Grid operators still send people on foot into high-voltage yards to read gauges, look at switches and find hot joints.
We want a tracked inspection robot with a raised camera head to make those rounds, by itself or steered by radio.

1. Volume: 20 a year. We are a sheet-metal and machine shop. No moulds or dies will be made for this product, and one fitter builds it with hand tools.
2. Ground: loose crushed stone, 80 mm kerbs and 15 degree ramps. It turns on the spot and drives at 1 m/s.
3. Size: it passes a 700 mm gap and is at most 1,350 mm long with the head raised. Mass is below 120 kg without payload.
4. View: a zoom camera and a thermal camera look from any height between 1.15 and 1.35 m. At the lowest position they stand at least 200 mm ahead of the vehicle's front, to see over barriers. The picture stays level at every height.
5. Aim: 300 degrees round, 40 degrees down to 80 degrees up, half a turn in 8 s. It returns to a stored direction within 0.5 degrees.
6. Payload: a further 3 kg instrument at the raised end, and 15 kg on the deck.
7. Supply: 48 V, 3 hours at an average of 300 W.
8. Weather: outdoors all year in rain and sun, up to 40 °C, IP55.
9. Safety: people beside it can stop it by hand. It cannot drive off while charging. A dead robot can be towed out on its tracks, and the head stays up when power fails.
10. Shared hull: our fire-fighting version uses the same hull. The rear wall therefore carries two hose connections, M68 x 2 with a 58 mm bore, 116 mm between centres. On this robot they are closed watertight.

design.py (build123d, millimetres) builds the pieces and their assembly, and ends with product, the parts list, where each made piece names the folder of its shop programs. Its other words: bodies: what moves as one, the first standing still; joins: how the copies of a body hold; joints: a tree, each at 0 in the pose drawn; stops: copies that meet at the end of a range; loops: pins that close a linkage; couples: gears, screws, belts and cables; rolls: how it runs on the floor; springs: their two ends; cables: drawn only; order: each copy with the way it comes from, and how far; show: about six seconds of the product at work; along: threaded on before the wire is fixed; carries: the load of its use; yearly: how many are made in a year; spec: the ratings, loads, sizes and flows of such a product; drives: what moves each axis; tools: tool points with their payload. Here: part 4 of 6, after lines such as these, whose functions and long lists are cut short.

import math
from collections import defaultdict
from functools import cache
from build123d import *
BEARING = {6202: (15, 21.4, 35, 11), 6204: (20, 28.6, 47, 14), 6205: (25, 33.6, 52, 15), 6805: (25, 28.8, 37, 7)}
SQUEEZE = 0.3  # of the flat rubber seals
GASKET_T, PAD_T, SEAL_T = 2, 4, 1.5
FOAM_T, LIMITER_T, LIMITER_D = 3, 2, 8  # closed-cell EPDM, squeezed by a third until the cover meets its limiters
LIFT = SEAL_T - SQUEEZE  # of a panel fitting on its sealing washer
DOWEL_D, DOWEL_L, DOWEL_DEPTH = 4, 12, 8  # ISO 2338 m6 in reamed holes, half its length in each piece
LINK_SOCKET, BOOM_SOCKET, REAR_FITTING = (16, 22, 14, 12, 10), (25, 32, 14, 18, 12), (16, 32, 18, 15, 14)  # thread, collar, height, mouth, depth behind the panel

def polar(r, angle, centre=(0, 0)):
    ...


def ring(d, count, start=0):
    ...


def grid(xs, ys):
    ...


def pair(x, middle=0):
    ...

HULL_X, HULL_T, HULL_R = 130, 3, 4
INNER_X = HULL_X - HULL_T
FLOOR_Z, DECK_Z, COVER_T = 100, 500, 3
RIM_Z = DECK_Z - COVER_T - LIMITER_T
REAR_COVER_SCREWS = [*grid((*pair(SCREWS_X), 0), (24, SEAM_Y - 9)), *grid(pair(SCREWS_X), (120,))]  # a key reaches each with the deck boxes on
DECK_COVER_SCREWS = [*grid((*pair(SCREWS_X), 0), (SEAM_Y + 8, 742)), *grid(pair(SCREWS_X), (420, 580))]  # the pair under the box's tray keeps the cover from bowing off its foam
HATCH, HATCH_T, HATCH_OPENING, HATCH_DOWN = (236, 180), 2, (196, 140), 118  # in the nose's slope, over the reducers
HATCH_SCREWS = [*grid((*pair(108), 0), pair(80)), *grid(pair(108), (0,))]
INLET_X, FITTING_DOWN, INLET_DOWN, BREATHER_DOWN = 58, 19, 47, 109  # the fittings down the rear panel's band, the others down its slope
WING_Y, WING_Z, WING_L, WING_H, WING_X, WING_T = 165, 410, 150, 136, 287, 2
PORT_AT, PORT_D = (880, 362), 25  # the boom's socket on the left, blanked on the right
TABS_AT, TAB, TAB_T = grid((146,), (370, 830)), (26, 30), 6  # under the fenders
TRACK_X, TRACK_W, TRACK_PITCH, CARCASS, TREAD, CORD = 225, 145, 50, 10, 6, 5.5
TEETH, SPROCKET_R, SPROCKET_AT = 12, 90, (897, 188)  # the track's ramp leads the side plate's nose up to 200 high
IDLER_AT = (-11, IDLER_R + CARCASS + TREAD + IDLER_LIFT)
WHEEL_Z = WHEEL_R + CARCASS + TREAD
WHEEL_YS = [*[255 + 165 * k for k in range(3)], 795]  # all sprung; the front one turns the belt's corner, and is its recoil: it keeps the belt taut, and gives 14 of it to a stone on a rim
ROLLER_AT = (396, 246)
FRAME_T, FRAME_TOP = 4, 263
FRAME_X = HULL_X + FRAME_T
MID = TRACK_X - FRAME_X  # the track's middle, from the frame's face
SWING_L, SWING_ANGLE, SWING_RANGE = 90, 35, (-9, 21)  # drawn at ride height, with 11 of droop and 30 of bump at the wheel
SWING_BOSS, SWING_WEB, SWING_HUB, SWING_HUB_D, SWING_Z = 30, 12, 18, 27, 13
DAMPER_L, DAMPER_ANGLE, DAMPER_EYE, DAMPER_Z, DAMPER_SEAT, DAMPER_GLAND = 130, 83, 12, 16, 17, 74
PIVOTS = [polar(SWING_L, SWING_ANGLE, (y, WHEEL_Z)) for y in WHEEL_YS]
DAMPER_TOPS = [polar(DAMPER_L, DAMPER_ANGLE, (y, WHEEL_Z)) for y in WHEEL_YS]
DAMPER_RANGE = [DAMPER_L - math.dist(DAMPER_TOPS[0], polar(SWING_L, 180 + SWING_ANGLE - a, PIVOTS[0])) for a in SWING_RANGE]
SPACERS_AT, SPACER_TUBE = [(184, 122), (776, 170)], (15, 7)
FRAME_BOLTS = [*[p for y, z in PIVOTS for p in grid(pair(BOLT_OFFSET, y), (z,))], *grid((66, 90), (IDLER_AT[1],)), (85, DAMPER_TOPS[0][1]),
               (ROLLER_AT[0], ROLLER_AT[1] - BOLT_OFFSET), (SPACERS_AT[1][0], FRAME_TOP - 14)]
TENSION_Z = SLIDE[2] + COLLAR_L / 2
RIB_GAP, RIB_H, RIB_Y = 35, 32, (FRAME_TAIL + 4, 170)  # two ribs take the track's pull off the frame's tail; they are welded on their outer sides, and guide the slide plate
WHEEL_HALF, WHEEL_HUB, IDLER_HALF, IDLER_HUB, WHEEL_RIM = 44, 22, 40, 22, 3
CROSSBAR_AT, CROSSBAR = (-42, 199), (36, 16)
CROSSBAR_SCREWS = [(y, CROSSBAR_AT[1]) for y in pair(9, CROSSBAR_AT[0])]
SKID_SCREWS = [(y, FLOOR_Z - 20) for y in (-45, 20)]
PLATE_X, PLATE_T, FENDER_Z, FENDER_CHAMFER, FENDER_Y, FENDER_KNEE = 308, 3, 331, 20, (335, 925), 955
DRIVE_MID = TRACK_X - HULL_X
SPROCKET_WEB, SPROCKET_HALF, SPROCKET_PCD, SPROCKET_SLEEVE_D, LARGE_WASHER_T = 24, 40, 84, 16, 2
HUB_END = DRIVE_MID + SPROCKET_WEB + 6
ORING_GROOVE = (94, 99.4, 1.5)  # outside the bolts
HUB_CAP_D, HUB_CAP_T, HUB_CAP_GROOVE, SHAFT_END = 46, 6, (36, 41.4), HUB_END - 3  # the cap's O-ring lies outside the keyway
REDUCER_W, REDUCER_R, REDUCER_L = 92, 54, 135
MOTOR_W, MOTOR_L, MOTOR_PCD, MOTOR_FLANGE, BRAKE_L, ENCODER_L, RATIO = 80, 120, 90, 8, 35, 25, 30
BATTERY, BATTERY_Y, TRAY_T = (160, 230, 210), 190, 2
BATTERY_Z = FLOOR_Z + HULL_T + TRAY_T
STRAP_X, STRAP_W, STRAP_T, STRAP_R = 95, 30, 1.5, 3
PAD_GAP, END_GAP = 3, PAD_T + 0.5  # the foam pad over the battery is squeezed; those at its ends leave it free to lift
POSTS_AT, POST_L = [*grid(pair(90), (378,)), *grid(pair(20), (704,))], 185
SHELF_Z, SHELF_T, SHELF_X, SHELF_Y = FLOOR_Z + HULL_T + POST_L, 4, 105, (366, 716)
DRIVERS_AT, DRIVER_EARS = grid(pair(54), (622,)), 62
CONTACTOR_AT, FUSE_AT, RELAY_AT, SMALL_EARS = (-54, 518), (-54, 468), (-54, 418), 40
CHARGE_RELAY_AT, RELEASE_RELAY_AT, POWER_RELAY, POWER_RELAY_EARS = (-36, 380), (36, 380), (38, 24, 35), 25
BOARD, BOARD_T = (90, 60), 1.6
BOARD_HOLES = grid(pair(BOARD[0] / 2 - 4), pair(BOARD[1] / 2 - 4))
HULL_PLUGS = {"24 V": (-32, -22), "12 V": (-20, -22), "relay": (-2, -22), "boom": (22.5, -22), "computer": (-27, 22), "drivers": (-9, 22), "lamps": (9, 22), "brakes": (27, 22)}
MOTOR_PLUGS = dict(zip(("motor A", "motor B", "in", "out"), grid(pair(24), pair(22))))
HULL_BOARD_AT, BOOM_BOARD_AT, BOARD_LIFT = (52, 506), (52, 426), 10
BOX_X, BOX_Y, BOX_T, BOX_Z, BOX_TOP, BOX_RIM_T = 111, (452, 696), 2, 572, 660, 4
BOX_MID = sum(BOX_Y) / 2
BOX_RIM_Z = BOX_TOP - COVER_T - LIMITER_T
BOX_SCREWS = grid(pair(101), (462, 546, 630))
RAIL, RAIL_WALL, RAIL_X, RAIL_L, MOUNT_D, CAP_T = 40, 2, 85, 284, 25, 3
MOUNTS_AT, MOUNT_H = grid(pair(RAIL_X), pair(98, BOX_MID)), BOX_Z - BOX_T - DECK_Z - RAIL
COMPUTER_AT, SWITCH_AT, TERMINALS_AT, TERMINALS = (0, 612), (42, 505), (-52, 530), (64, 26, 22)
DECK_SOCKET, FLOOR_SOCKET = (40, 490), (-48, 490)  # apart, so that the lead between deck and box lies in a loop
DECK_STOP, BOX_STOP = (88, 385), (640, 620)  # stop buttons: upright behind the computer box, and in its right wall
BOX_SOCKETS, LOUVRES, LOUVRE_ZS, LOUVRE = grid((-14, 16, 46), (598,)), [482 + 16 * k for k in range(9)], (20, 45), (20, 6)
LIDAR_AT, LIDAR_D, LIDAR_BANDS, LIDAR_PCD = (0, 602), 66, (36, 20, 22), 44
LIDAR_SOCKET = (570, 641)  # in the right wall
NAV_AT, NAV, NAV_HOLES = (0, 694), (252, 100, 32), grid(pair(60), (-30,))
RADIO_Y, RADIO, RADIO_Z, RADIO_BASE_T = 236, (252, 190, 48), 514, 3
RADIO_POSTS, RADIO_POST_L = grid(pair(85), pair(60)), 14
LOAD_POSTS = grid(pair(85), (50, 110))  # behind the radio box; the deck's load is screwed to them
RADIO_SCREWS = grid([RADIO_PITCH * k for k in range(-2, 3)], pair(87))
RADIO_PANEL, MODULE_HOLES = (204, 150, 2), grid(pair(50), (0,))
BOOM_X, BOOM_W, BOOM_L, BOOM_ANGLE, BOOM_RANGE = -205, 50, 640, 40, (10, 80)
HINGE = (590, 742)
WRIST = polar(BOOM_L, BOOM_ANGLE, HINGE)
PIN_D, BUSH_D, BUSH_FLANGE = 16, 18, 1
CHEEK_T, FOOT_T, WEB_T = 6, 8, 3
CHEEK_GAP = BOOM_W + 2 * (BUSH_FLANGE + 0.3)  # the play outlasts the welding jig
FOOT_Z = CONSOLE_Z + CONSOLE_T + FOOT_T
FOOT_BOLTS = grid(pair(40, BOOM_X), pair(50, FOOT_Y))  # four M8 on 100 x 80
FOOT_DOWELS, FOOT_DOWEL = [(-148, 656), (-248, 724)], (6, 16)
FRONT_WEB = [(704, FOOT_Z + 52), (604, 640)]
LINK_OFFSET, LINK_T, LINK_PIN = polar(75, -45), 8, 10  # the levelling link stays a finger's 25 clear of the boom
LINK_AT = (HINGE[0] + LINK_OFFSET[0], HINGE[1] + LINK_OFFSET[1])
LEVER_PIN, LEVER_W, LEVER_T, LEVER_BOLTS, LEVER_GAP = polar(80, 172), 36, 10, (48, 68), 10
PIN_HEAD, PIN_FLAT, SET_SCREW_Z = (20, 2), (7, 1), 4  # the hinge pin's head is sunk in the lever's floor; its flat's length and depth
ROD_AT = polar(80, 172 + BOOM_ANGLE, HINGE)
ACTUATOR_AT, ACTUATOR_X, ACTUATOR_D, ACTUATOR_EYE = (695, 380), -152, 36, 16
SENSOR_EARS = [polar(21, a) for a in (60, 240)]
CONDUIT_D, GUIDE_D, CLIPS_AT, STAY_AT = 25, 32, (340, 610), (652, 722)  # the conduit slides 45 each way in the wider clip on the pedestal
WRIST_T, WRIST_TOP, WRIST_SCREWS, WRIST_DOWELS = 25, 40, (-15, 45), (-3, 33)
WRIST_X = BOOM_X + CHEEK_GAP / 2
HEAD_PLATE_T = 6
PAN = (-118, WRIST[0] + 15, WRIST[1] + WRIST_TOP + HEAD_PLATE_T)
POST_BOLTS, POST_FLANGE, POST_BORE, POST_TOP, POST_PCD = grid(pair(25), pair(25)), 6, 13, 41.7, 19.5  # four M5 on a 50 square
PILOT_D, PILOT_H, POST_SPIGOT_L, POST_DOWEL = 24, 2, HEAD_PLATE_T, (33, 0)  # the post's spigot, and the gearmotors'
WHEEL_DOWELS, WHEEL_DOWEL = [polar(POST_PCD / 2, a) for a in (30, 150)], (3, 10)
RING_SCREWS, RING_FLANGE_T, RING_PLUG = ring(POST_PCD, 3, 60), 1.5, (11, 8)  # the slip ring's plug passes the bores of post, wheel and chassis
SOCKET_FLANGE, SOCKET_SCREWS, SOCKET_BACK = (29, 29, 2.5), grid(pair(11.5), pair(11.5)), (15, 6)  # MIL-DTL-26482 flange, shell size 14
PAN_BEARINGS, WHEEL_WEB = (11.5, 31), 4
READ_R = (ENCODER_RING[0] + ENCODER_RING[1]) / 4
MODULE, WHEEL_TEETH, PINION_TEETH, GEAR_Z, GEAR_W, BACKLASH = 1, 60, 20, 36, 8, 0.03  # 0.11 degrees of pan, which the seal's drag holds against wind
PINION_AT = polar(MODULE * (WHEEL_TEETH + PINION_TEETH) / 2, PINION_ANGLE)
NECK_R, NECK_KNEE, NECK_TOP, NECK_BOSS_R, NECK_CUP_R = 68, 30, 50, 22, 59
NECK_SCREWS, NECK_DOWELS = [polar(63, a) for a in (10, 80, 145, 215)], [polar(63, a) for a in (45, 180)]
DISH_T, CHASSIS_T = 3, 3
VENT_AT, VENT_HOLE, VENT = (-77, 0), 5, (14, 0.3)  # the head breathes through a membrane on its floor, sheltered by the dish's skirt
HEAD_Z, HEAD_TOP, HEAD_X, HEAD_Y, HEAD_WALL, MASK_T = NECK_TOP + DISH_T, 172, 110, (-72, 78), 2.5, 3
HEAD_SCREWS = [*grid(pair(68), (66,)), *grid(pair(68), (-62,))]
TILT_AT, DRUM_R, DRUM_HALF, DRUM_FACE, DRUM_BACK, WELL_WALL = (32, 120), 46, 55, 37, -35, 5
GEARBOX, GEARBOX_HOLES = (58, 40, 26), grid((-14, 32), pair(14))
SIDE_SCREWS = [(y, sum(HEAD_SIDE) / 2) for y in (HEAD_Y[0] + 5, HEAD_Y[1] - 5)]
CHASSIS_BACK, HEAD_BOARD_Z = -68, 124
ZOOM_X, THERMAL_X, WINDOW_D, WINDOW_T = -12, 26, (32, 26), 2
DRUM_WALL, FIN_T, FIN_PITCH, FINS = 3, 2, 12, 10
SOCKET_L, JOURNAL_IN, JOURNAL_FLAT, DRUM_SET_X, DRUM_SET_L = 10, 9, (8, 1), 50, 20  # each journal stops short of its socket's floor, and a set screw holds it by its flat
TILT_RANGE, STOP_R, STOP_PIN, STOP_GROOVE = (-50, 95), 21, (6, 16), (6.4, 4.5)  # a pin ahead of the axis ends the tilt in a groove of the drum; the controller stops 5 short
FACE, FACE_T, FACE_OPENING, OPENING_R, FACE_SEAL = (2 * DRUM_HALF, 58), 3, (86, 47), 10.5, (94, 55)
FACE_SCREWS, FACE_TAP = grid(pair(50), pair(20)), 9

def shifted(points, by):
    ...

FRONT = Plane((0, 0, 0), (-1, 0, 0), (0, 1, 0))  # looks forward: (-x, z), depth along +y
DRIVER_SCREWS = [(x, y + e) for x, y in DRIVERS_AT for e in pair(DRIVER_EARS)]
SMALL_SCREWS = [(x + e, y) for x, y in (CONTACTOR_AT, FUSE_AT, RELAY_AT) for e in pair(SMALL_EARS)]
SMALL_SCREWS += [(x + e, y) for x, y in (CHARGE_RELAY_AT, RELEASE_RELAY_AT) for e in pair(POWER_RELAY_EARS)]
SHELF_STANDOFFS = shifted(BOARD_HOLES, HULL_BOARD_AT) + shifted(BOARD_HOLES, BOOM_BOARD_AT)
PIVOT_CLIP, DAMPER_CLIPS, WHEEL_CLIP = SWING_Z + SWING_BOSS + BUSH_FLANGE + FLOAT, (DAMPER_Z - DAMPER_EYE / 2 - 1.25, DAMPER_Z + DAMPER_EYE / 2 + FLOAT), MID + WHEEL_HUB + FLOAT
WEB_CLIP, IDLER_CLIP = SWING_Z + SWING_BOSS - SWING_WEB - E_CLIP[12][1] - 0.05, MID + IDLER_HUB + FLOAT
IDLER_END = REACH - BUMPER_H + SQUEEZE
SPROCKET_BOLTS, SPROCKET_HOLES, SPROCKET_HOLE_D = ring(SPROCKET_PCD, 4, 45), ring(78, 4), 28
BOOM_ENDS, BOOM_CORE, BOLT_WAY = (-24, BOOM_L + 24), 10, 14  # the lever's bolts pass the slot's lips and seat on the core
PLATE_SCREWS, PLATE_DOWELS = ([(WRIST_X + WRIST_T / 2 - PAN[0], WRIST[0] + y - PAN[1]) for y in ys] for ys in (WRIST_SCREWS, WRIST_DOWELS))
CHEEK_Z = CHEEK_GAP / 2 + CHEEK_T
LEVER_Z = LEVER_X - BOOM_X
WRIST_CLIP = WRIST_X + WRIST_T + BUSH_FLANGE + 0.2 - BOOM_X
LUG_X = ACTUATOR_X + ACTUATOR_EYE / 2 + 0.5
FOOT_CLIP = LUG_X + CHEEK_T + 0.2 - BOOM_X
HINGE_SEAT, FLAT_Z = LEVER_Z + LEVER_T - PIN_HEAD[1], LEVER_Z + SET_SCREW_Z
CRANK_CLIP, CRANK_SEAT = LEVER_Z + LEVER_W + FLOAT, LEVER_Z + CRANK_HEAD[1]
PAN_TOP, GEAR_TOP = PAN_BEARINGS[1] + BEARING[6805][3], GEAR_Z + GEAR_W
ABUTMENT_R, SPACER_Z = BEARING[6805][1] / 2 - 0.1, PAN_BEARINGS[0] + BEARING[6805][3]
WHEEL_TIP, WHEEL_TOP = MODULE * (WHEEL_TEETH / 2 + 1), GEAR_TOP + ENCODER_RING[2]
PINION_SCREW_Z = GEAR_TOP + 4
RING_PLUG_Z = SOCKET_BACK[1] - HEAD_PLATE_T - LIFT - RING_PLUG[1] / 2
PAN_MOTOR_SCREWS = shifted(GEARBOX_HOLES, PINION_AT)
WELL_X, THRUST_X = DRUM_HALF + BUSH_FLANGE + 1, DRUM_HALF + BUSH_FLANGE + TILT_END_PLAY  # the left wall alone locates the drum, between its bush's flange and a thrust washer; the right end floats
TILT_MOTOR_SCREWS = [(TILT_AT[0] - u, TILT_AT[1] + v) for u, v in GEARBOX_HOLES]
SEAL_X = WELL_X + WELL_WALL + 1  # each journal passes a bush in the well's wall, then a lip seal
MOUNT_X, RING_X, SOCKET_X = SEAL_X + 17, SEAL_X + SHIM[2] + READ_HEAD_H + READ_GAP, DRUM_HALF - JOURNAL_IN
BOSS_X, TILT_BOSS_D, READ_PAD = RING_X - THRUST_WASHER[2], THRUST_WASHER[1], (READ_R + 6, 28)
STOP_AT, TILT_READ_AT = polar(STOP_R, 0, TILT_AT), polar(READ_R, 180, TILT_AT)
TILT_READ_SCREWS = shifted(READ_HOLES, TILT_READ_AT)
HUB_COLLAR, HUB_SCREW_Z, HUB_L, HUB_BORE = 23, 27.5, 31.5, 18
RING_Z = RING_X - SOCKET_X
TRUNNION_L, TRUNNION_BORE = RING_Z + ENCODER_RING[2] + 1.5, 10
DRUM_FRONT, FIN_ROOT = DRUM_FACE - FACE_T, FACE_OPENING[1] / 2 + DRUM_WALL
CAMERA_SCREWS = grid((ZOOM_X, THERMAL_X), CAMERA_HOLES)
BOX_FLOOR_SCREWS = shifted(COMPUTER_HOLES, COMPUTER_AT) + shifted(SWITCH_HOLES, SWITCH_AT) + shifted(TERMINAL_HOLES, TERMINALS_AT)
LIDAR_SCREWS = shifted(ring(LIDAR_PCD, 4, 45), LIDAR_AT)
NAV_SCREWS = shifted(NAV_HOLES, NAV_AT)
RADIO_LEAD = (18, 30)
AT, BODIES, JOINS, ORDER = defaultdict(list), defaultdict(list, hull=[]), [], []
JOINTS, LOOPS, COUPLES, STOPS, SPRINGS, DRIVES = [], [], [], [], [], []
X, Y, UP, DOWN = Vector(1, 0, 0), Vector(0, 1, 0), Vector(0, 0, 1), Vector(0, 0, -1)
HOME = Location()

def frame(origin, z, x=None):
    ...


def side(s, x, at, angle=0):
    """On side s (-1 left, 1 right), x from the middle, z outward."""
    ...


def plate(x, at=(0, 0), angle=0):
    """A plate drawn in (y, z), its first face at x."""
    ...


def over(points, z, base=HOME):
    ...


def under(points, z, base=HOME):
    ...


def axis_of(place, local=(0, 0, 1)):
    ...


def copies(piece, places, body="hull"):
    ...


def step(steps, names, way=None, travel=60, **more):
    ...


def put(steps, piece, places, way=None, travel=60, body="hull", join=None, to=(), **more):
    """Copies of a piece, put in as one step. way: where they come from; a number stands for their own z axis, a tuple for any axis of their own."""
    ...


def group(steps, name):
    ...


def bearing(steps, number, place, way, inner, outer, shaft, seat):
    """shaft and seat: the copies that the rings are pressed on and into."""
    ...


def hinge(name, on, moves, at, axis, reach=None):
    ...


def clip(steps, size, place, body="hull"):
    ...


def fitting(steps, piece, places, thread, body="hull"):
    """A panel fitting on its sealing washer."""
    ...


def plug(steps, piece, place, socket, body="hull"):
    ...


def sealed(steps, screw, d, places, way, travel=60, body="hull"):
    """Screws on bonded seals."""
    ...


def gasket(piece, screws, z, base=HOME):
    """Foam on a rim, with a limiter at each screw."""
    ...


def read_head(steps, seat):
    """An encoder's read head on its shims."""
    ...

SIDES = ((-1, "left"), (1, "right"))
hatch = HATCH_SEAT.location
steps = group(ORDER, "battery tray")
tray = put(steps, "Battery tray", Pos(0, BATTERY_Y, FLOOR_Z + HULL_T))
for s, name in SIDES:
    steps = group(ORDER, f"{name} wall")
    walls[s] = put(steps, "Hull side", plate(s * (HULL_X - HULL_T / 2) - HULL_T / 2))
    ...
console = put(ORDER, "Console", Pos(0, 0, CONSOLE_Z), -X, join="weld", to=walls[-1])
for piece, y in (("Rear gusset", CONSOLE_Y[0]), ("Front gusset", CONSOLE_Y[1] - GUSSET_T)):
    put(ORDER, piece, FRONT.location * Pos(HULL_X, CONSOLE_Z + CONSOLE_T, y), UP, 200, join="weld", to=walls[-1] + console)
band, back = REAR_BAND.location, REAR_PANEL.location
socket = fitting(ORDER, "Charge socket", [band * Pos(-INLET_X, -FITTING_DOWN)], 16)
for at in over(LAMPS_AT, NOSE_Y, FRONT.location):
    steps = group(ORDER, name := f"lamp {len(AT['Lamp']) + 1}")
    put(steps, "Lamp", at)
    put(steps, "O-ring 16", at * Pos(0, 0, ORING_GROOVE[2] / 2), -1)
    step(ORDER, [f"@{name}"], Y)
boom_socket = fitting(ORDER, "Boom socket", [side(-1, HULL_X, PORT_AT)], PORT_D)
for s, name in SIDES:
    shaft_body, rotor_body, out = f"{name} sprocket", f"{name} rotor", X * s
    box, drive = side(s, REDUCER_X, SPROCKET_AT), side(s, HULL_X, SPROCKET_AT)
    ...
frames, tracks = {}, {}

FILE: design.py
for s, name in SIDES:
    out = X * s
    on = lambda at, z=0, angle=0: side(s, FRAME_X + z, at, angle)
    steps = group(ORDER, f"{name} frame")
    frames[s] = put(steps, "Track frame", plate(s * (HULL_X + FRAME_T / 2) - FRAME_T / 2))
    welded = dict(join="weld", to=frames[s])
    put(steps, "Pivot pin", [on(p) for p in PIVOTS], 1, **welded)
    put(steps, "Damper pin", [on(p) for p in DAMPER_TOPS], 1, **welded)
    put(steps, "Plate spacer", [on(p) for p in SPACERS_AT], 1, **welded)
    put(steps, "Roller axle", on(ROLLER_AT), 1, **welded)
    lug = put(steps, "Tension lug", frame((s * FRAME_X, RIB_Y[0], IDLER_AT[1]), Y, out), out, **welded)
    ribs = [frame((s * FRAME_X, 0, z + s * FRAME_T / 2), UP * -s, Y) for z in pair((RIB_GAP + FRAME_T) / 2, IDLER_AT[1])]
    put(steps, "Frame rib", ribs, out, join="weld", to=frames[s] + lug)
    step(ORDER, [f"@{name} frame"], out, 100)
    put(ORDER, "Screw M8x16", [on(p) for p in FRAME_BOLTS], 1)

    running = {}

    def wheel(steps, piece, at, number, half, body, carrier):
        """A wheel with its two bearings, built aside and slid on."""
        inside = group(steps, body)
        made = put(inside, piece, on(at, MID), body=body)
        bearing(inside, number, on(at, MID - half), -1, carrier, body, None, made)
        bearing(inside, number, on(at, MID + half - BEARING[number][3]), 1, carrier, body, None, made)
        step(steps, [f"@{body}"], out, 180)
        hinge(body, carrier, body, on(at, MID).position, -X)
        running[body] = made[0]

    for k, (y, pivot, top) in enumerate(zip(WHEEL_YS, PIVOTS, DAMPER_TOPS), 1):
        arm_body, tube_body, rod_body, hub = f"{name} swing arm {k}", f"{name} damper {k}", f"{name} damper rod {k}", (y, WHEEL_Z)
        steps = group(ORDER, f"{name} station {k}")
        arm = put(steps, "Swing arm", on(pivot, SWING_Z, 180 + SWING_ANGLE), body=arm_body)
        for end in (on(pivot, SWING_Z), *under([(0, 0)], SWING_BOSS, on(pivot, SWING_Z))):
            put(steps, "Pivot bush", end, -1, body=arm_body, join="press", to=arm)
        put(steps, "Wheel axle", on(hub), 1, body=arm_body, join="press", to=arm)
        clip(steps, 12, on(hub, WEB_CLIP + 0.05, 90), arm_body)
        wheel(steps, "Road wheel", hub, 6202, WHEEL_HUB, f"{name} wheel {k}", arm_body)
        clip(steps, 12, on(hub, WHEEL_CLIP, 90), arm_body)
        along = Vector(0, *polar(1, DAMPER_ANGLE + 180))
        strut = frame(on(top, DAMPER_Z).position, along, X)
        damper = copies("Damper body", strut, tube_body) + copies("Damper rod", strut, rod_body) + copies("Damper spring", strut * Pos(0, 0, DAMPER_SEAT), tube_body)
        step(steps, damper, -out, 40)
        clip(steps, 8, on(hub, DAMPER_CLIPS[0] + 0.05, 90), arm_body)
        step(ORDER, [f"@{name} station {k}"], out, 200)
        clip(ORDER, 12, on(pivot, PIVOT_CLIP, 90))
        clip(ORDER, 8, on(top, DAMPER_CLIPS[1], 270))
        hinge(arm_body, "hull", arm_body, on(pivot, SWING_Z + SWING_BOSS / 2).position, -X, list(SWING_RANGE))
        hinge(tube_body, "hull", tube_body, strut.position, X, [-10, 5])
        JOINTS.append({"name": rod_body, "type": "slide", "on": tube_body, "moves": rod_body, "at": list(strut.position + along * 70), "axis": list(-along), "range": DAMPER_RANGE})
        LOOPS.append({"between": [rod_body, arm_body], "at": list(on(hub, DAMPER_Z).position), "axis": list(X)})
        STOPS.extend({"joint": arm_body, "at": at, "between": damper[:2]} for at in SWING_RANGE)
        SPRINGS.append({"copy": damper[2], "from": [tube_body, list(strut.position + along * DAMPER_SEAT)], "to": [rod_body, list(strut.position + along * (DAMPER_L - DAMPER_SEAT))]})

    wheel(ORDER, "Road wheel", ROLLER_AT, 6202, WHEEL_HUB, f"{name} roller", "hull")
    clip(ORDER, 12, on(ROLLER_AT, WHEEL_CLIP, 270))
    put(ORDER, "Slide plate", on(IDLER_AT), 1)
    put(ORDER, "Idler axle", on(IDLER_AT), 1)
    put(ORDER, "Washer M20", side(-s, -HULL_X, IDLER_AT), 1, 40)
    put(ORDER, "Nut M20", side(-s, 3 - HULL_X, IDLER_AT), 1, 40)
    put(ORDER, "Screw M10x80", frame((s * (FRAME_X + TENSION_Z), RIB_Y[0], IDLER_AT[1]), -Y), 1, 90)  # draws the idler back; the M20 nut then clamps it
    wheel(ORDER, "Idler", IDLER_AT, 6204, IDLER_HUB, f"{name} idler", "hull")
    put(ORDER, "Circlip 20", on(IDLER_AT, IDLER_CLIP), 1)
    put(ORDER, "Bumper", on(IDLER_AT, IDLER_END), 1)

    drive, body = side(s, HULL_X, SPROCKET_AT), f"{name} sprocket"
    steps = group(ORDER, body)
    sprocket = put(steps, "Sprocket half", drive * Pos(0, 0, DRIVE_MID), body=body)
    sleeves = put(steps, "Sprocket sleeve", over(SPROCKET_BOLTS, DRIVE_MID, drive), -1, 100, body, "press", sprocket)
    put(steps, "Sprocket half", under([(0, 0)], DRIVE_MID, drive), 1, 100, body, "press", sleeves)
    put(steps, "Sprocket hub", drive, 1, 120, body)
    put(steps, "Screw M8x65", over(SPROCKET_BOLTS, HUB_END, drive), 1, 90, body)
    put(steps, "Large washer M8", under(SPROCKET_BOLTS, DRIVE_MID - SPROCKET_WEB, drive), 1, 30, body)
    put(steps, "Nut M8", under(SPROCKET_BOLTS, DRIVE_MID - SPROCKET_WEB - LARGE_WASHER_T, drive), 1, 30, body)
    step(ORDER, [f"@{body}"], out, 180)
    steps = group(ORDER, f"{name} hub cap")
    put(steps, "Hub cap", drive * Pos(0, 0, HUB_END), body=body)
    put(steps, "O-ring 36", drive * Pos(0, 0, HUB_END + ORING_GROOVE[2] / 2), -1, body=body)
    step(ORDER, [f"@{name} hub cap"], out)
    sealed(ORDER, "Screw M10x30", 10, [drive * Pos(0, 0, HUB_END + HUB_CAP_T)], 1, body=body)
    tracks[s] = put(ORDER, "Track", plate(s * TRACK_X), in_place="wound")
    COUPLES.extend({"follows": joint, "drive": f"{name} track", "between": [copy, sprocket[0]], "belt": tracks[s][0]} for joint, copy in running.items())

put(ORDER, "Crossbar", plate(-HULL_X, CROSSBAR_AT), -Y)
steps = group(ORDER, "skid")
skid = put(steps, "Skid plate", HOME)
for s, name in SIDES:
    put(steps, "Clinch nut M6", [side(-s, -INNER_X, p) for p in SKID_SCREWS], 1, 20, join="press", to=skid)
step(ORDER, ["@skid"], DOWN, 100)
for s, name in SIDES:
    put(ORDER, "Screw M6x16", [side(s, FRAME_X, p) for p in CROSSBAR_SCREWS], 1, 25)
    put(ORDER, "Screw M6x12", [side(s, FRAME_X, p) for p in SKID_SCREWS], 1, 25)

# 5. Battery and electrics
for s in (-1, 1):
    put(ORDER, "Battery pad", frame((0, BATTERY_Y + s * (BATTERY[1] / 2 + END_GAP), BATTERY_Z + STRAP_W / 2 + 3), Y * -s, X), path=[[0, -s * 20, 0], [0, 0, 450]], join="glue", to=tray)
put(ORDER, "Battery", Pos(0, BATTERY_Y, BATTERY_Z), UP, 450)
steps = group(ORDER, "strap")
strap = put(steps, "Battery strap", Pos(0, BATTERY_Y, BATTERY_Z))
put(steps, "Battery pad", Pos(0, BATTERY_Y, BATTERY_Z + BATTERY[2] + PAD_GAP - PAD_T), DOWN, 250, join="glue", to=strap)
step(ORDER, ["@strap"], UP, 450)
put(ORDER, "Nut M6", over(grid(pair(STRAP_X), (BATTERY_Y,)), BATTERY_Z + STRAP_T), UP, 450)
put(ORDER, "Shelf post", over(POSTS_AT, FLOOR_Z + HULL_T), UP, 450)
top = SHELF_Z + SHELF_T
steps = group(ORDER, "shelf")
shelf = put(steps, "Shelf", Pos(0, 0, SHELF_Z))
put(steps, "Standoff M3x10", over(SHELF_STANDOFFS, SHELF_Z), DOWN, join="press", to=shelf)
put(steps, "Servo driver", [p * Rot(0, 0, 90) for p in over(DRIVERS_AT, top)], UP)
for piece, at in (("Contactor", CONTACTOR_AT), ("Fuse block", FUSE_AT), ("Safety relay", RELAY_AT), ("Charge relay", CHARGE_RELAY_AT), ("Release relay", RELEASE_RELAY_AT)):
    put(steps, piece, Pos(*at, top), UP)
put(steps, "Screw M4x8", over(DRIVER_SCREWS + SMALL_SCREWS, top + 3), UP)
put(steps, "Hull board", Pos(*HULL_BOARD_AT, SHELF_Z + BOARD_LIFT), UP)
put(steps, "Motor board", Pos(*BOOM_BOARD_AT, SHELF_Z + BOARD_LIFT), UP)
put(steps, "Screw M3x6", over(SHELF_STANDOFFS, SHELF_Z + BOARD_LIFT + BOARD_T), UP)
step(ORDER, ["@shelf"], UP, 260)
put(ORDER, "Screw M6x16", over(POSTS_AT, top), UP, 260)

# 6. Covers, deck boxes and side plates
gasket("Hatch gasket", HATCH_SCREWS, 0, hatch)
put(ORDER, "Hatch", hatch * Pos(0, 0, LIMITER_T), 1)
sealed(ORDER, "Button screw M4x10", 4, over(HATCH_SCREWS, LIMITER_T + HATCH_T, hatch), 1)

gasket("Deck gasket", REAR_COVER_SCREWS + DECK_COVER_SCREWS, RIM_Z)
steps = group(ORDER, "rear cover")
cover = put(steps, "Rear cover", Pos(0, 0, DECK_Z))
put(steps, "Blind standoff", over(shifted(RADIO_POSTS, (0, RADIO_Y)) + LOAD_POSTS, DECK_Z - COVER_T), DOWN, join="press", to=cover)
step(ORDER, ["@rear cover"], UP)
steps = group(ORDER, "deck cover")
put(steps, "Deck cover", Pos(0, 0, DECK_Z - COVER_T))
socket = fitting(steps, "Link socket", over([DECK_SOCKET], DECK_Z), 16)
put(steps, "Lock nut M16", under([DECK_SOCKET], DECK_Z - COVER_T), DOWN)
plug(steps, "Angled plug", Pos(*DECK_SOCKET, DECK_Z) * Rot(0, 0, 90), socket)
for x in pair(RAIL_X):
    rail = put(steps, "Deck rail", Pos(x, BOX_MID, DECK_Z + RAIL / 2), UP)
    for s in (-1, 1):
        end = frame((x, BOX_MID + s * RAIL_L / 2, DECK_Z + RAIL / 2), Y * s, X)
        put(steps, "Rail cap", end, 1, 30, join="press", to=rail)
        put(steps, "Button screw M8x12", end * Pos(0, 0, CAP_T), 1, 30)
put(steps, "Rail sleeve", over(MOUNTS_AT, DECK_Z + RAIL_WALL), UP)
put(steps, "Rubber mount", over(MOUNTS_AT, DECK_Z + RAIL), UP)
sealed(steps, "Screw M6x50", 6, under(MOUNTS_AT, DECK_Z - COVER_T), DOWN, 70)
fitting(steps, "Stop button", over([DECK_STOP], DECK_Z), PORT_D)
put(steps, "Lock nut M25", under([DECK_STOP], DECK_Z - COVER_T), DOWN)
step(ORDER, ["@deck cover"], UP)
sealed(ORDER, "Button screw M5x12", 5, over(REAR_COVER_SCREWS + DECK_COVER_SCREWS, DECK_Z), UP)

steps = group(ORDER, "computer box")
box = put(steps, "Computer box", Pos(0, 0, BOX_Z))
put(steps, "Box rim", Pos(0, 0, BOX_RIM_Z - BOX_RIM_T), UP, join="weld", to=box)
put(steps, "Box tray", Pos(0, 0, BOX_Z) * Rot(0, 180, 0), DOWN)
for s, name in SIDES:
    put(steps, "Box filter", side(-s, BOX_T - BOX_X, (sum(LOUVRES) / len(LOUVRES), BOX_Z + sum(LOUVRE_ZS) / 2)), path=[[-s * 30, 0, 0], [0, 0, 100]], join="glue", to=box)
sockets = Plane.XZ.offset(-BOX_Y[0]).location
fitting(steps, "Panel socket", over(BOX_SOCKETS, 0, sockets), 12)
put(steps, "Lock nut M12", under(BOX_SOCKETS, -BOX_T, sockets), 1, 15)
fitting(steps, "Panel socket", [side(1, BOX_X, LIDAR_SOCKET)], 12)
put(steps, "Lock nut M12", side(-1, BOX_T - BOX_X, LIDAR_SOCKET), path=[[-40, 0, 0], [0, 0, 60]])
fitting(steps, "Stop button", [side(1, BOX_X, BOX_STOP)], PORT_D)
put(steps, "Lock nut M25", side(-1, BOX_T - BOX_X, BOX_STOP), path=[[-50, 0, 0], [0, 0, 80]])
floor_socket = frame((*FLOOR_SOCKET, BOX_Z - BOX_T), DOWN, Y)
socket = fitting(steps, "Link socket", [floor_socket], 16)
put(steps, "Lock nut M16", over([FLOOR_SOCKET], BOX_Z + BOX_T), UP, 100)
plug(steps, "Angled plug", floor_socket, socket)
put(steps, "Terminal block", Pos(*TERMINALS_AT, BOX_Z + BOX_T), UP, 100)
put(steps, "Computer", Pos(*COMPUTER_AT, BOX_Z + BOX_T), UP, 100)
put(steps, "Ethernet switch", Pos(*SWITCH_AT, BOX_Z + BOX_T), UP, 100)
put(steps, "Screw M4x10", under(BOX_FLOOR_SCREWS, BOX_Z - BOX_T), DOWN)
step(ORDER, ["@computer box"], UP)
put(ORDER, "Button screw M6x12", over(MOUNTS_AT, BOX_Z + BOX_T), UP, 100)
gasket("Box gasket", BOX_SCREWS, BOX_RIM_Z)
steps = group(ORDER, "box lid")
put(steps, "Box lid", Pos(0, 0, BOX_TOP - COVER_T))
lidar = [copies(piece, Pos(*LIDAR_AT, BOX_TOP + sum(LIDAR_BANDS[:k])))[0] for k, piece in enumerate(("Lidar base", "Lidar window", "Lidar cap"))]
step(steps, lidar, UP)
put(steps, "Navigation camera", Pos(*NAV_AT, BOX_TOP), UP)
sealed(steps, "Screw M4x10", 4, under(LIDAR_SCREWS + NAV_SCREWS, BOX_TOP - COVER_T), DOWN)
put(steps, "Camera shade", Pos(*NAV_AT, BOX_TOP + NAV[2] + BOX_T), UP)
put(steps, "Button screw M4x8", over(grid(pair(90), (NAV_AT[1],)), BOX_TOP + NAV[2] + BOX_T), UP)
step(ORDER, ["@box lid"], UP)
sealed(ORDER, "Button screw M4x10", 4, over(BOX_SCREWS, BOX_TOP), UP)

radio = Pos(0, RADIO_Y, RADIO_Z)
steps = group(ORDER, "radio")
put(steps, "Radio base", radio * Pos(0, 0, -RADIO_BASE_T))
put(steps, "Radio module", radio, UP)
put(steps, "Button screw M4x8", under(MODULE_HOLES, -RADIO_BASE_T, radio), DOWN)
step(ORDER, ["@radio"], UP)
put(ORDER, "Button screw M4x8", over(RADIO_POSTS, 0, radio), UP)
steps = group(ORDER, "radio cover")
cover = put(steps, "Radio cover", radio)
put(steps, "Grommet 5", radio * FRONT.location * Pos(-RADIO_LEAD[0], RADIO_LEAD[1], RADIO[1] / 2 - 8), -1, 20, join="press", to=cover)
step(ORDER, ["@radio cover"], UP)
put(ORDER, "Radio panel", radio * Pos(0, 0, RADIO[2] - RADIO_PANEL[2]), UP, join="glue", to=cover)
put(ORDER, "Screw M3x8", over(RADIO_SCREWS, 5, radio), UP)
for s, name in SIDES:
    put(ORDER, f"{name.capitalize()} side plate", Pos(s * PLATE_X, 0, 0), X * s, 200)
    put(ORDER, "Button screw M8x12", [side(s, PLATE_X + PLATE_T, p) for p in (*SPACERS_AT, ROLLER_AT)], 1)
    put(ORDER, "Button screw M6x10", [Pos(s * x, y, FENDER_Z) for x, y in TABS_AT], UP)

# 7. Pedestal and boom
INSIDE_X = pair(CHEEK_GAP / 2, BOOM_X)
boom_at = plate(BOOM_X, HINGE, BOOM_ANGLE)
arm = group(ORDER, "arm")
foot = put(arm, "Pedestal foot", Pos(0, 0, FOOT_Z - FOOT_T))
cheeks = put(arm, "Inner cheek", plate(INSIDE_X[1]), UP, join="weld", to=foot)
put(arm, "Actuator lug", plate(LUG_X, ACTUATOR_AT), UP, join="weld", to=foot)
webs = put(arm, "Rear web", plate(INSIDE_X[0]), -X, join="weld", to=cheeks)
rise = Vector(0, *FRONT_WEB[1]) - Vector(0, *FRONT_WEB[0])
webs += put(arm, "Front web", frame((INSIDE_X[1], *FRONT_WEB[0]), X.cross(rise), rise), -X, join="weld", to=cheeks)
cheeks += put(arm, "Outer cheek", plate(INSIDE_X[0] - CHEEK_T), -X, join="weld", to=foot + webs)
for s, cheek in zip((1, -1), cheeks):
    put(arm, "Short bush", frame((BOOM_X + s * CHEEK_GAP / 2, *HINGE), X * s), -1, 12, join="press", to=[cheek])
steps = group(arm, "boom")
boom = put(steps, "Boom", boom_at, body="boom")
put(steps, "Slot nut", under(grid(CLIPS_AT, (0,)), 2.5 - BOOM_W / 2, boom_at)[:1], (1, 0, 0), 700, "boom")
put(steps, "Slot nut", under(grid(CLIPS_AT, (0,)), 2.5 - BOOM_W / 2, boom_at)[1:], (1, 0, 0), 700, "boom")
put(steps, "Conduit clip", [p * Rot(0, 0, 180) for p in under(grid(CLIPS_AT, (0,)), -BOOM_W / 2, boom_at)], 1, body="boom")
put(steps, "Button screw M6x10", under(grid(CLIPS_AT, (0,)), -BOOM_W / 2 - 2, boom_at), 1, body="boom")
for x, way in zip(BOOM_ENDS, (-X, X)):
    put(steps, "Boom cap", boom_at * frame((x, 0, 0), way, Y), 1, 30, "boom", "press", boom)
put(steps, "Lever spacer", boom_at * Pos(0, 0, BOOM_W / 2), 1, body="boom")
lever = put(steps, "Lever", boom_at * Pos(0, 0, LEVER_Z), 1, body="boom")
put(steps, "Screw M8x55", under(grid(LEVER_BOLTS, (0,)), -BOOM_CORE, boom_at), 1, 90, "boom")
step(arm, ["@boom"], axis_of(boom_at, (1, 0, 0)), 200)
put(arm, "Hinge pin", boom_at, 1, 120, "boom")
put(arm, "Set screw M5x10", boom_at * Pos(0, PIN_FLAT[1] - PIN_D / 2 - 10, FLAT_Z) * Rot(90, 0, 0), 1, 30, "boom")
put(arm, "Sensor magnet", boom_at * Pos(0, 0, -CHEEK_Z), -1, body="boom", join="glue", to=["Hinge pin-1"])
put(arm, "Angle sensor", frame((BOOM_X - CHEEK_Z, *HINGE), -X, Y) * Rot(0, 0, 60), 1)
put(arm, "Screw M4x10", [side(-1, CHEEK_Z + 4 - BOOM_X, p) for p in shifted(SENSOR_EARS, HINGE)], 1)
put(arm, "Conduit guide", frame((BOOM_X - CHEEK_Z, *STAY_AT), -X, DOWN), 1)
put(arm, "Button screw M6x8", side(-1, CHEEK_Z + 2 - BOOM_X, STAY_AT), 1)
tip = Vector(WRIST_X, *WRIST)
steps = group(arm, "wrist")
wrist = put(steps, "Wrist", plate(WRIST_X, WRIST), body="wrist")
put(steps, "Long bush", frame(tip, X), -1, body="wrist", join="press", to=wrist)
put(steps, "Long bush", frame(tip + X * WRIST_T, -X), -1, body="wrist", join="press", to=wrist)
step(arm, ["@wrist"], X)
put(arm, "Wrist pin", plate(BOOM_X, WRIST), -1, 110, "boom", "press", boom)
clip(arm, 12, plate(BOOM_X + WRIST_CLIP, WRIST, 90), "boom")
link_ends = [LINK_AT, polar(BOOM_L, BOOM_ANGLE, LINK_AT)]
steps = group(arm, "link")
link = put(steps, "Level link", plate(WRIST_X - BUSH_FLANGE - LINK_T, LINK_AT, BOOM_ANGLE), body="link")
put(steps, "Link bush", [side(-1, BUSH_FLANGE - WRIST_X, p) for p in link_ends], -1, body="link", join="press", to=link)
step(arm, ["@link"], Vector(0, *polar(1, BOOM_ANGLE - 60)), 100)
for at, body in zip(link_ends, ("hull", "wrist")):
    put(arm, "Shoulder screw", side(-1, -WRIST_X, at), 1, 80, body)
put(arm, "Thin nut M8", plate(WRIST_X + CHEEK_T, LINK_AT), 1, 30)
put(ORDER, "Dowel 6x16", over(FOOT_DOWELS, FOOT_Z - FOOT_T - FOOT_DOWEL[1] / 2), UP, join="press", to=console)
step(ORDER, ["@arm"], path=[[0, 0, 12], [-400, 0, 0]])
for bolts in (FOOT_BOLTS[2:], FOOT_BOLTS[:2]):  # the washers slide in from the side, past the cheeks
    put(ORDER, "Washer M8", over(bolts, FOOT_Z), path=[[0, 0, 3], [-200, 0, 0]])
put(ORDER, "Screw M8x20", over(FOOT_BOLTS, FOOT_Z + 1.6), UP, 25)
plug(ORDER, "Boom plug", side(-1, HULL_X, PORT_AT), boom_socket)
along = (Vector(0, *ROD_AT) - Vector(0, *ACTUATOR_AT)).normalized()
actuator = copies("Actuator case", frame((ACTUATOR_X, *ACTUATOR_AT), along, X), "actuator") + copies("Actuator rod", frame((ACTUATOR_X, *ROD_AT), along, X), "actuator rod")
step(ORDER, actuator, along.cross(X), 260)
put(ORDER, "Foot pin", plate(BOOM_X, ACTUATOR_AT), -1, 130)
clip(ORDER, 8, plate(BOOM_X + FOOT_CLIP, ACTUATOR_AT, 270))
put(ORDER, "Crank pin", plate(BOOM_X, ROD_AT), -1, 100, "boom")
clip(ORDER, 8, plate(BOOM_X + CRANK_CLIP, ROD_AT, 45), "boom")

swing = [a - BOOM_ANGLE for a in BOOM_RANGE]
hinge("boom", "hull", "boom", (BOOM_X, *HINGE), X, swing)
hinge("wrist", "boom", "wrist", tip + X * WRIST_T / 2, -X, swing)
hinge("link", "hull", "link", (WRIST_X - 5, *LINK_AT), X, swing)
hinge("actuator", "hull", "actuator", (ACTUATOR_X, *ACTUATOR_AT), X, [-6, 2])
JOINTS.append({"name": "stroke", "type": "slide", "on": "actuator", "moves": "actuator rod", "at": list(Vector(ACTUATOR_X, *ACTUATOR_AT) + along * 280), "axis": list(along), "range": [-53.3, 46.6]})
LOOPS.append({"between": ["actuator rod", "boom"], "at": [ACTUATOR_X, *ROD_AT], "axis": list(X)})
LOOPS.append({"between": ["link", "wrist"], "at": [WRIST_X - 5, *link_ends[1]], "axis": list(X)})
DRIVES.append({"joint": "boom", "by": actuator, "rated": 53, "peak": 75, "speed": 8, "brake": True})  # 1000 N gives 54 N m raised and 72 lowered; it has no brake, its screw locks itself

# 8. The head
head = Pos(*PAN)
tilt = head * Pos(0, *TILT_AT)
put(ORDER, "Dowel 4x12", over(PLATE_DOWELS, -HEAD_PLATE_T - DOWEL_L / 2, head), UP, body="wrist", join="press", to=wrist)
head_plate = put(ORDER, "Head plate", head * Pos(0, 0, -HEAD_PLATE_T), UP, body="wrist")
put(ORDER, "Dowel 4x12", over([POST_DOWEL], -DOWEL_L / 2, head), UP, body="wrist", join="press", to=head_plate)
put(ORDER, "Button screw M6x16", over(PLATE_SCREWS, 0, head), UP, body="wrist")
build = group(ORDER, "head")
post = put(build, "Pan post", head, body="wrist")
steps = group(build, "neck")
neck = put(steps, "Neck", head, body="head")
bearing(steps, 6805, head * Pos(0, 0, PAN_BEARINGS[0]), -1, "wrist", "head", None, neck)
put(steps, "Pan spacer", head * Pos(0, 0, SPACER_Z), UP, body="wrist")
bearing(steps, 6805, head * Pos(0, 0, PAN_BEARINGS[1]), 1, "wrist", "head", None, neck)
put(steps, "Lip seal 28", under([(0, 0)], PAN_BEARINGS[0] - 0.3, head), DOWN, 30, "head", "press", neck)
put(steps, "Dowel 4x12", over(NECK_DOWELS, NECK_TOP - DOWEL_L / 2, head), UP, body="head", join="press", to=neck)
step(build, ["@neck"], UP)
put(build, "Dowel 3x10", over(WHEEL_DOWELS, WHEEL_TOP - WHEEL_DOWEL[1], head), UP, body="wrist", join="press", to=post)
wheel = put(build, "Pan wheel", head, UP, body="wrist")
put(build, "Screw M3x12", over(ring(POST_PCD, 3), WHEEL_TOP, head), UP, body="wrist")
put(build, "Encoder ring", head * Pos(0, 0, GEAR_TOP), UP, body="wrist", join="glue", to=wheel)
slip_ring = copies("Slip ring stator", head, "wrist") + copies("Slip ring rotor", head, "head")
step(build, slip_ring, UP)
put(build, "Button screw M3x5", over(RING_SCREWS, WHEEL_TOP + RING_FLANGE_T, head), UP, body="wrist")
dish = put(build, "Head dish", head, UP, body="head")
put(build, "Head vent", head * Pos(*VENT_AT, HEAD_Z), UP, body="head", join="glue", to=dish)
steps = group(build, "chassis")
chassis = put(steps, "Head chassis", head, body="head")
upright = head * FRONT.location * Pos(0, HEAD_BOARD_Z, CHASSIS_BACK)
put(steps, "Standoff M3x10", over(BOARD_HOLES, 0, upright), -1, body="head", join="press", to=chassis)
read_head(steps, *under([(READ_R, 0)], HEAD_Z, head))
step(build, ["@chassis"], UP)
put(build, "Rotor grommet", under([(0, 0)], HEAD_Z + CHASSIS_T, head), UP, 20, "head", "press", chassis + slip_ring[1:])  # turns the slip ring's rotor without side load
put(build, "Screw M4x16", over(NECK_SCREWS, HEAD_Z + CHASSIS_T, head), UP, body="head")
motor = head * Pos(*PINION_AT, HEAD_Z + CHASSIS_T)
steps = group(build, "pan drive")
pan_motor = copies("Gearmotor case", motor, "head") + copies("Gearmotor shaft", motor * Rot(0, 0, 15), "pinion")
step(steps, pan_motor)
gear_at = head * Pos(*PINION_AT) * Rot(0, 0, 15)  # a gap faces the wheel's tooth
pinion = put(steps, "Pan pinion", gear_at, DOWN, body="pinion")
put(steps, "Set screw M4x5", gear_at * Pos(8, 0, PINION_SCREW_Z) * Rot(0, 90, 0), 1, 20, "pinion")
step(build, ["@pan drive"], UP, 140)
put(build, "Screw M3x30", over(PAN_MOTOR_SCREWS, HEAD_Z + CHASSIS_T + GEARBOX[2], head), UP, body="head")
put(build, "Head board", upright * Pos(0, 0, BOARD_LIFT), 1, body="head")
put(build, "Screw M3x6", over(BOARD_HOLES, BOARD_LIFT + BOARD_T, upright), 1, body="head")
steps = group(build, "shell")
core = put(steps, "Head core", head, body="head")
glued = dict(body="head", join="glue", to=core)
pressed = dict(body="head", join="press", to=core)
put(steps, "Insert M3", [head * side(1, MOUNT_X, p) for p in TILT_MOTOR_SCREWS], 1, 80, **pressed)
put(steps, "Insert M3", [head * side(-1, SEAL_X, p) for p in TILT_READ_SCREWS], 1, 80, **pressed)
for s, x in ((-1, THRUST_X), (1, WELL_X)):
    put(steps, "Short bush", head * side(s, x, TILT_AT), -1, 15, **pressed)
    put(steps, "Lip seal 16", head * side(s, SEAL_X, TILT_AT), 1, 80, **pressed)
read_head(steps, head * side(-1, SEAL_X, TILT_READ_AT))
put(steps, "Rear mask", head * Plane.XZ.offset(-HEAD_Y[0]).location, 1, **glued)
put(steps, "Front mask", head * FRONT.offset(HEAD_Y[1]).location, 1, **glued)
put(steps, "Head roof", head * Pos(0, 0, HEAD_TOP), UP, **glued)
step(build, ["@shell"], UP, 150)
put(build, "Tapping screw", under(HEAD_SCREWS, NECK_TOP, head), DOWN, body="head")
steps = group(build, "drum")
drum = put(steps, "Camera drum", tilt, body="drum")
front = tilt * FRONT.offset(DRUM_FRONT).location
drum_back = tilt * Plane.XZ.offset(-DRUM_BACK).location
for piece, x in (("Zoom camera", ZOOM_X), ("Thermal camera", THERMAL_X)):  # bedded in thermal paste
    put(steps, piece, under([(x, 0)], -DRUM_WALL, drum_back), 1, 90, "drum")
sealed(steps, "Screw M3x8", 3, over(CAMERA_SCREWS, 0, drum_back), 1, body="drum")
put(steps, "Desiccant", tilt * Pos(20, 16, -FACE_OPENING[1] / 2), Y, body="drum", join="glue", to=drum)
step(build, ["@drum"], Y, 130)
stop_pin = put(build, "Dowel 6x16", head * side(-1, DRUM_HALF - STOP_GROOVE[1] + 0.5, STOP_AT), 1, 80, "head", "glue", core)
pivot, hub = head * side(-1, SOCKET_X, TILT_AT, 180), head * side(1, SOCKET_X, TILT_AT)
steps = group(build, "trunnion")
trunnion = put(steps, "Trunnion", pivot, body="drum")
put(steps, "Encoder ring", pivot * Pos(0, 0, RING_Z), -1, body="drum", join="glue", to=trunnion)
put(steps, "Thrust washer", pivot * Pos(0, 0, BOSS_X - SOCKET_X), -1, body="drum")
put(steps, "Grommet 10", under([(0, 0)], TRUNNION_L, pivot), -1, 80, "drum", "press", trunnion)  # its tip seals in the socket's floor
step(build, ["@trunnion"], -X, 80)
motor = tilt * frame((MOUNT_X, 0, 0), X, -Y)
steps = group(build, "tilt drive")
tilt_motor = copies("Gearmotor case", motor, "head") + copies("Gearmotor shaft", motor * Rot(0, 0, 270), "drum")
step(steps, tilt_motor)
put(steps, "Tilt hub", hub, -X, body="drum")
put(steps, "Set screw M4x5", tilt * Pos(SOCKET_X + HUB_SCREW_Z, 0, 8), UP, 20, "drum")
step(build, ["@tilt drive"], X, 90)
put(build, "Set screw M5x20", over(grid(pair(DRUM_SET_X), (0,)), PIN_D / 2 - JOURNAL_FLAT[1] + DRUM_SET_L, tilt), UP, body="drum")  # with these two slack, both journals draw out and the drum comes away
put(build, "Screw M3x30", over(GEARBOX_HOLES, GEARBOX[2], motor), 1, body="head")
put(build, "Face gasket", front * Pos(0, 0, -(FOAM_T + LIMITER_T) / 2), 1, 80, "drum")  # the cameras' leads are drawn through the trunnion, plugged, and potted in its sleeve before the face goes on
steps = group(build, "face")
face = put(steps, "Drum face", front, body="drum")
for piece, x in (("Camera window", ZOOM_X), ("Germanium window", THERMAL_X)):
    put(steps, piece, front * Pos(-x, 0, -WINDOW_T), -1, body="drum", join="glue", to=face)
step(build, ["@face"], Y, 80)
put(build, "Button screw M3x8", over(FACE_SCREWS, FACE_T, front), 1, body="drum")
for s, name in SIDES:  # the sides and the dish are bedded in non-setting sealant
    put(build, "Head side", head * side(s, HEAD_X, (0, SIDE_SCREWS[0][1])), 1, body="head")
    put(build, "Tapping screw", [head * side(s, HEAD_X + MASK_T, p) for p in SIDE_SCREWS], 1, body="head")
step(ORDER, ["@head"], UP)
put(ORDER, "Screw M5x12", under(POST_BOLTS, -HEAD_PLATE_T, head), DOWN, body="wrist")
head_socket = head * frame((0, 0, -HEAD_PLATE_T), DOWN, Y)
steps = group(ORDER, "head socket")  # the slip ring's lead hangs out of the post, and is plugged to the socket's back before that is screwed on
socket = put(steps, "Head socket", head_socket * Pos(0, 0, LIFT), body="wrist")
put(steps, "Socket gasket", head_socket * Pos(0, 0, -SQUEEZE / 2), UP, body="wrist")
put(steps, "Slip ring plug", head * Pos(0, 0, RING_PLUG_Z), UP, body="wrist", join="press", to=socket)
step(ORDER, ["@head socket"], DOWN)
put(ORDER, "Screw M3x8", over(SOCKET_SCREWS, LIFT + SOCKET_FLANGE[2], head_socket), 1, body="wrist")
plug(ORDER, "Angled plug", head_socket, socket, "wrist")

hinge("pan", "wrist", "head", (head * Pos(0, 0, 20)).position, UP, [-170, 170])
hinge("pan motor", "head", "pinion", gear_at.position + UP * HEAD_Z, UP)
hinge("tilt", "head", "drum", tilt.position, X, list(TILT_RANGE))
STOPS.extend({"joint": "tilt", "at": at, "between": drum + stop_pin} for at in TILT_RANGE)
COUPLES.append({"follows": "pan motor", "drive": "pan", "ratio": WHEEL_TEETH / PINION_TEETH, "between": pinion + wheel})
DRIVES.append({"joint": "pan", "by": pan_motor, "rated": 8, "peak": 12, "speed": 30, "brake": True})  # 3 N m x 3 x 0.9; it has no brake, its worm locks itself
DRIVES.append({"joint": "tilt", "by": tilt_motor, "rated": 3, "peak": 4.5, "speed": 30, "brake": True})  # at a third of the gearmotor's speed; it has no brake, its worm locks itself


# 48 V: battery > fuse block. 50 A: contactor > two servo drivers (10 and 6 mm2). 10 A: key switch > both converters (1.5 mm2). 10 A: charge relay > charge socket (1.5 mm2).
# The charge socket is dead until the charger's own 24 V pilot, on two more of its ways, pulls the charge relay in; the relay's other contact then opens the contactor's coil, so that the robot cannot drive off.
# Recovery: a hand-held 24 V pack on the socket's last two ways pulls the release relay in, which takes both brakes off the hull board and feeds them itself (1 A).
#   Battery, fuses and boards play no part in it, and the reducers run backward, so a dead robot is towed on rolling tracks; the brakes close when the pack is unplugged.
# 24 V, 10 A: left converter > hull board. Fuse 3 A: lamps (1 A), safety relay, and through one of its 6 A contacts the brakes (1 A).
#   Fuse 5 A: through a second contact and 10 A plugs, the motor board (actuator, limited to 2.4 A); from there, fuse 2.5 A: the head board (pan and tilt, limited to 1 A each).
# 12 V, 10 A: right converter > hull board. Fuse 6 A: terminal block in the computer box > computer, switch, lidar, camera bar and radio (4.3 A), each on a fuse of its own.
#   Fuse 1 A: the controllers and sensors of motor board and head board, which so stay awake through a stop, and the two cameras (0.6 A).
# Track motors and their encoders: each on its servo driver, 20 A rated, 50 A peak. Brakes and lamps: MOSFET outputs of the hull board.
# Boom actuator and angle sensor: motor board on the shelf. Pan and tilt motors, their encoders (speed) and the read heads of the absolute rings (aim): head board.
# All three stop buttons, in series: two channels to the safety relay, which drops the contactor and the 24 V of brakes and motors. CAN joins computer, boards and drivers.
# Ethernet: switch > computer, lidar, radio and, through conduit, slip ring and trunnion, the cameras. Lidar and radio take 12 V and Ethernet in one lead each.
# Box, boom and head each come off at a 14-way plug. To the box: two ways each of 12 V and ground, two of CAN, four of the stop circuit, four of Ethernet.
# Slip ring, 2 A a way: two of 24 V (2 A), one of 12 V, three of ground (2.6 A), two of CAN, four of Ethernet. The other plugs and the lacing of the looms are left out
CABLES = []
RED, BLACK, GREY, ORANGE, GREEN, BLUE, YELLOW = "red plastic", "black rubber", "grey plastic", "orange plastic", "green plastic", "blue plastic", "yellow plastic"


def lead(d, finish, *way):
    """A cable along a line of corners, each rounded to 3.3 diameters (a fourth number: those of its conduit); a name in the line changes the body that carries it."""
    body, corners = "hull", []
    for item in way:
        if isinstance(item, str):
            body = item
        else:
            corners.append((body, Vector(list(item)[:3]), [*item, d][3]))
    ways = [(b[1] - a[1]).normalized() for a, b in zip(corners, corners[1:])]
    through = []
    for (body, p, size), u, v in zip(corners, ways[:1] + ways, ways + ways[-1:]):
        leg = 3.3 * size * math.tan(math.radians(u.get_angle(v)) / 2)
        for at, to in ((p - u * leg, u), (p + v * leg, v))[:1 + (leg > 0.5)]:
            through.append([body, [round(c, 1) for c in at], [round(c, 3) for c in to]])
    CABLES.append({"d": d, "finish": finish, "through": through})


def arch(a, b, z):
    """Up from one plug, across at height z, and down into another."""
    return a, (*a[:2], z), (*b[:2], z), b


def rise_to(a, z):
    return a, (*a[:2], z)


def past_battery(x, z):
    """Back along the hull's side, so that the battery lifts out."""
    return (x, BATTERY_Y + BATTERY[1] / 2 + 45, z), (x, BATTERY_Y - BATTERY[1] / 2 + 20, z)


SHELF_TOP, BOARD_TOP = SHELF_Z + SHELF_T, SHELF_Z + BOARD_LIFT + BOARD_T
hull_plug = {name: (*shifted([p], HULL_BOARD_AT)[0], BOARD_TOP) for name, p in HULL_PLUGS.items()}
boom_plug = {name: (*shifted([p], BOOM_BOARD_AT)[0], BOARD_TOP) for name, p in MOTOR_PLUGS.items()}
head_plug = {name: (-x, CHASSIS_BACK + BOARD_LIFT + BOARD_T, HEAD_BOARD_Z + y) for name, (x, y) in MOTOR_PLUGS.items()}
pole = lambda x: (x, BATTERY_Y + BATTERY[1] / 2 - 27, BATTERY_Z + BATTERY[2] + 16)
fuse = lambda x, y=0: (FUSE_AT[0] + x, FUSE_AT[1] + y, SHELF_TOP + 28)
stud = lambda x: (CONTACTOR_AT[0] + x, CONTACTOR_AT[1], SHELF_TOP + 62)
relay = lambda x, y=0: (RELAY_AT[0] + x, RELAY_AT[1] + y, SHELF_TOP + 68)
driver = lambda s, k, x=0: (s * DRIVERS_AT[1][0] + x, DRIVERS_AT[1][1] + 22 * (k - 1.5), SHELF_TOP + 42)
converter = lambda s, y, z: ((s * 96, WING_Y + y, WING_Z + z), (s * (INNER_X - 3), WING_Y + y, WING_Z + z))
behind = lambda x: [(band * Pos(x, -FITTING_DOWN, LIFT - depth)).position for depth in (36, REAR_FITTING[4])]
charge, release = (lambda x, y=0, at=at: (at[0] + x, at[1] + y, SHELF_TOP + POWER_RELAY[2]) for at in (CHARGE_RELAY_AT, RELEASE_RELAY_AT))
MOTOR_END, GAP_X = SPROCKET_AT[0] - REDUCER_L - MOTOR_L, 116

# Battery, fuses, contactor and drivers
lead(7, RED, *arch(pole(-12), fuse(-22, -12), 392))
lead(7, BLACK, *arch(pole(12), fuse(22, -12), 392))
lead(7, RED, *arch(fuse(-22, 8), stud(12), 382))
lead(5, GREY, *arch(fuse(-8, -12), charge(-4, 5), 404))
lead(5, GREY, *rise_to(charge(-4, -5), 462), *past_battery(-98, 462), *behind(-INLET_X - 3))
lead(4, BLACK, *rise_to(release(-12, -5), 470), *past_battery(-90, 470), *behind(-INLET_X + 3))
lead(4, BLACK, *arch(hull_plug["brakes"], release(-4, 5), 360))
lead(5, GREY, *rise_to(fuse(6, -12), 470), *past_battery(98, 470), *behind(INLET_X))
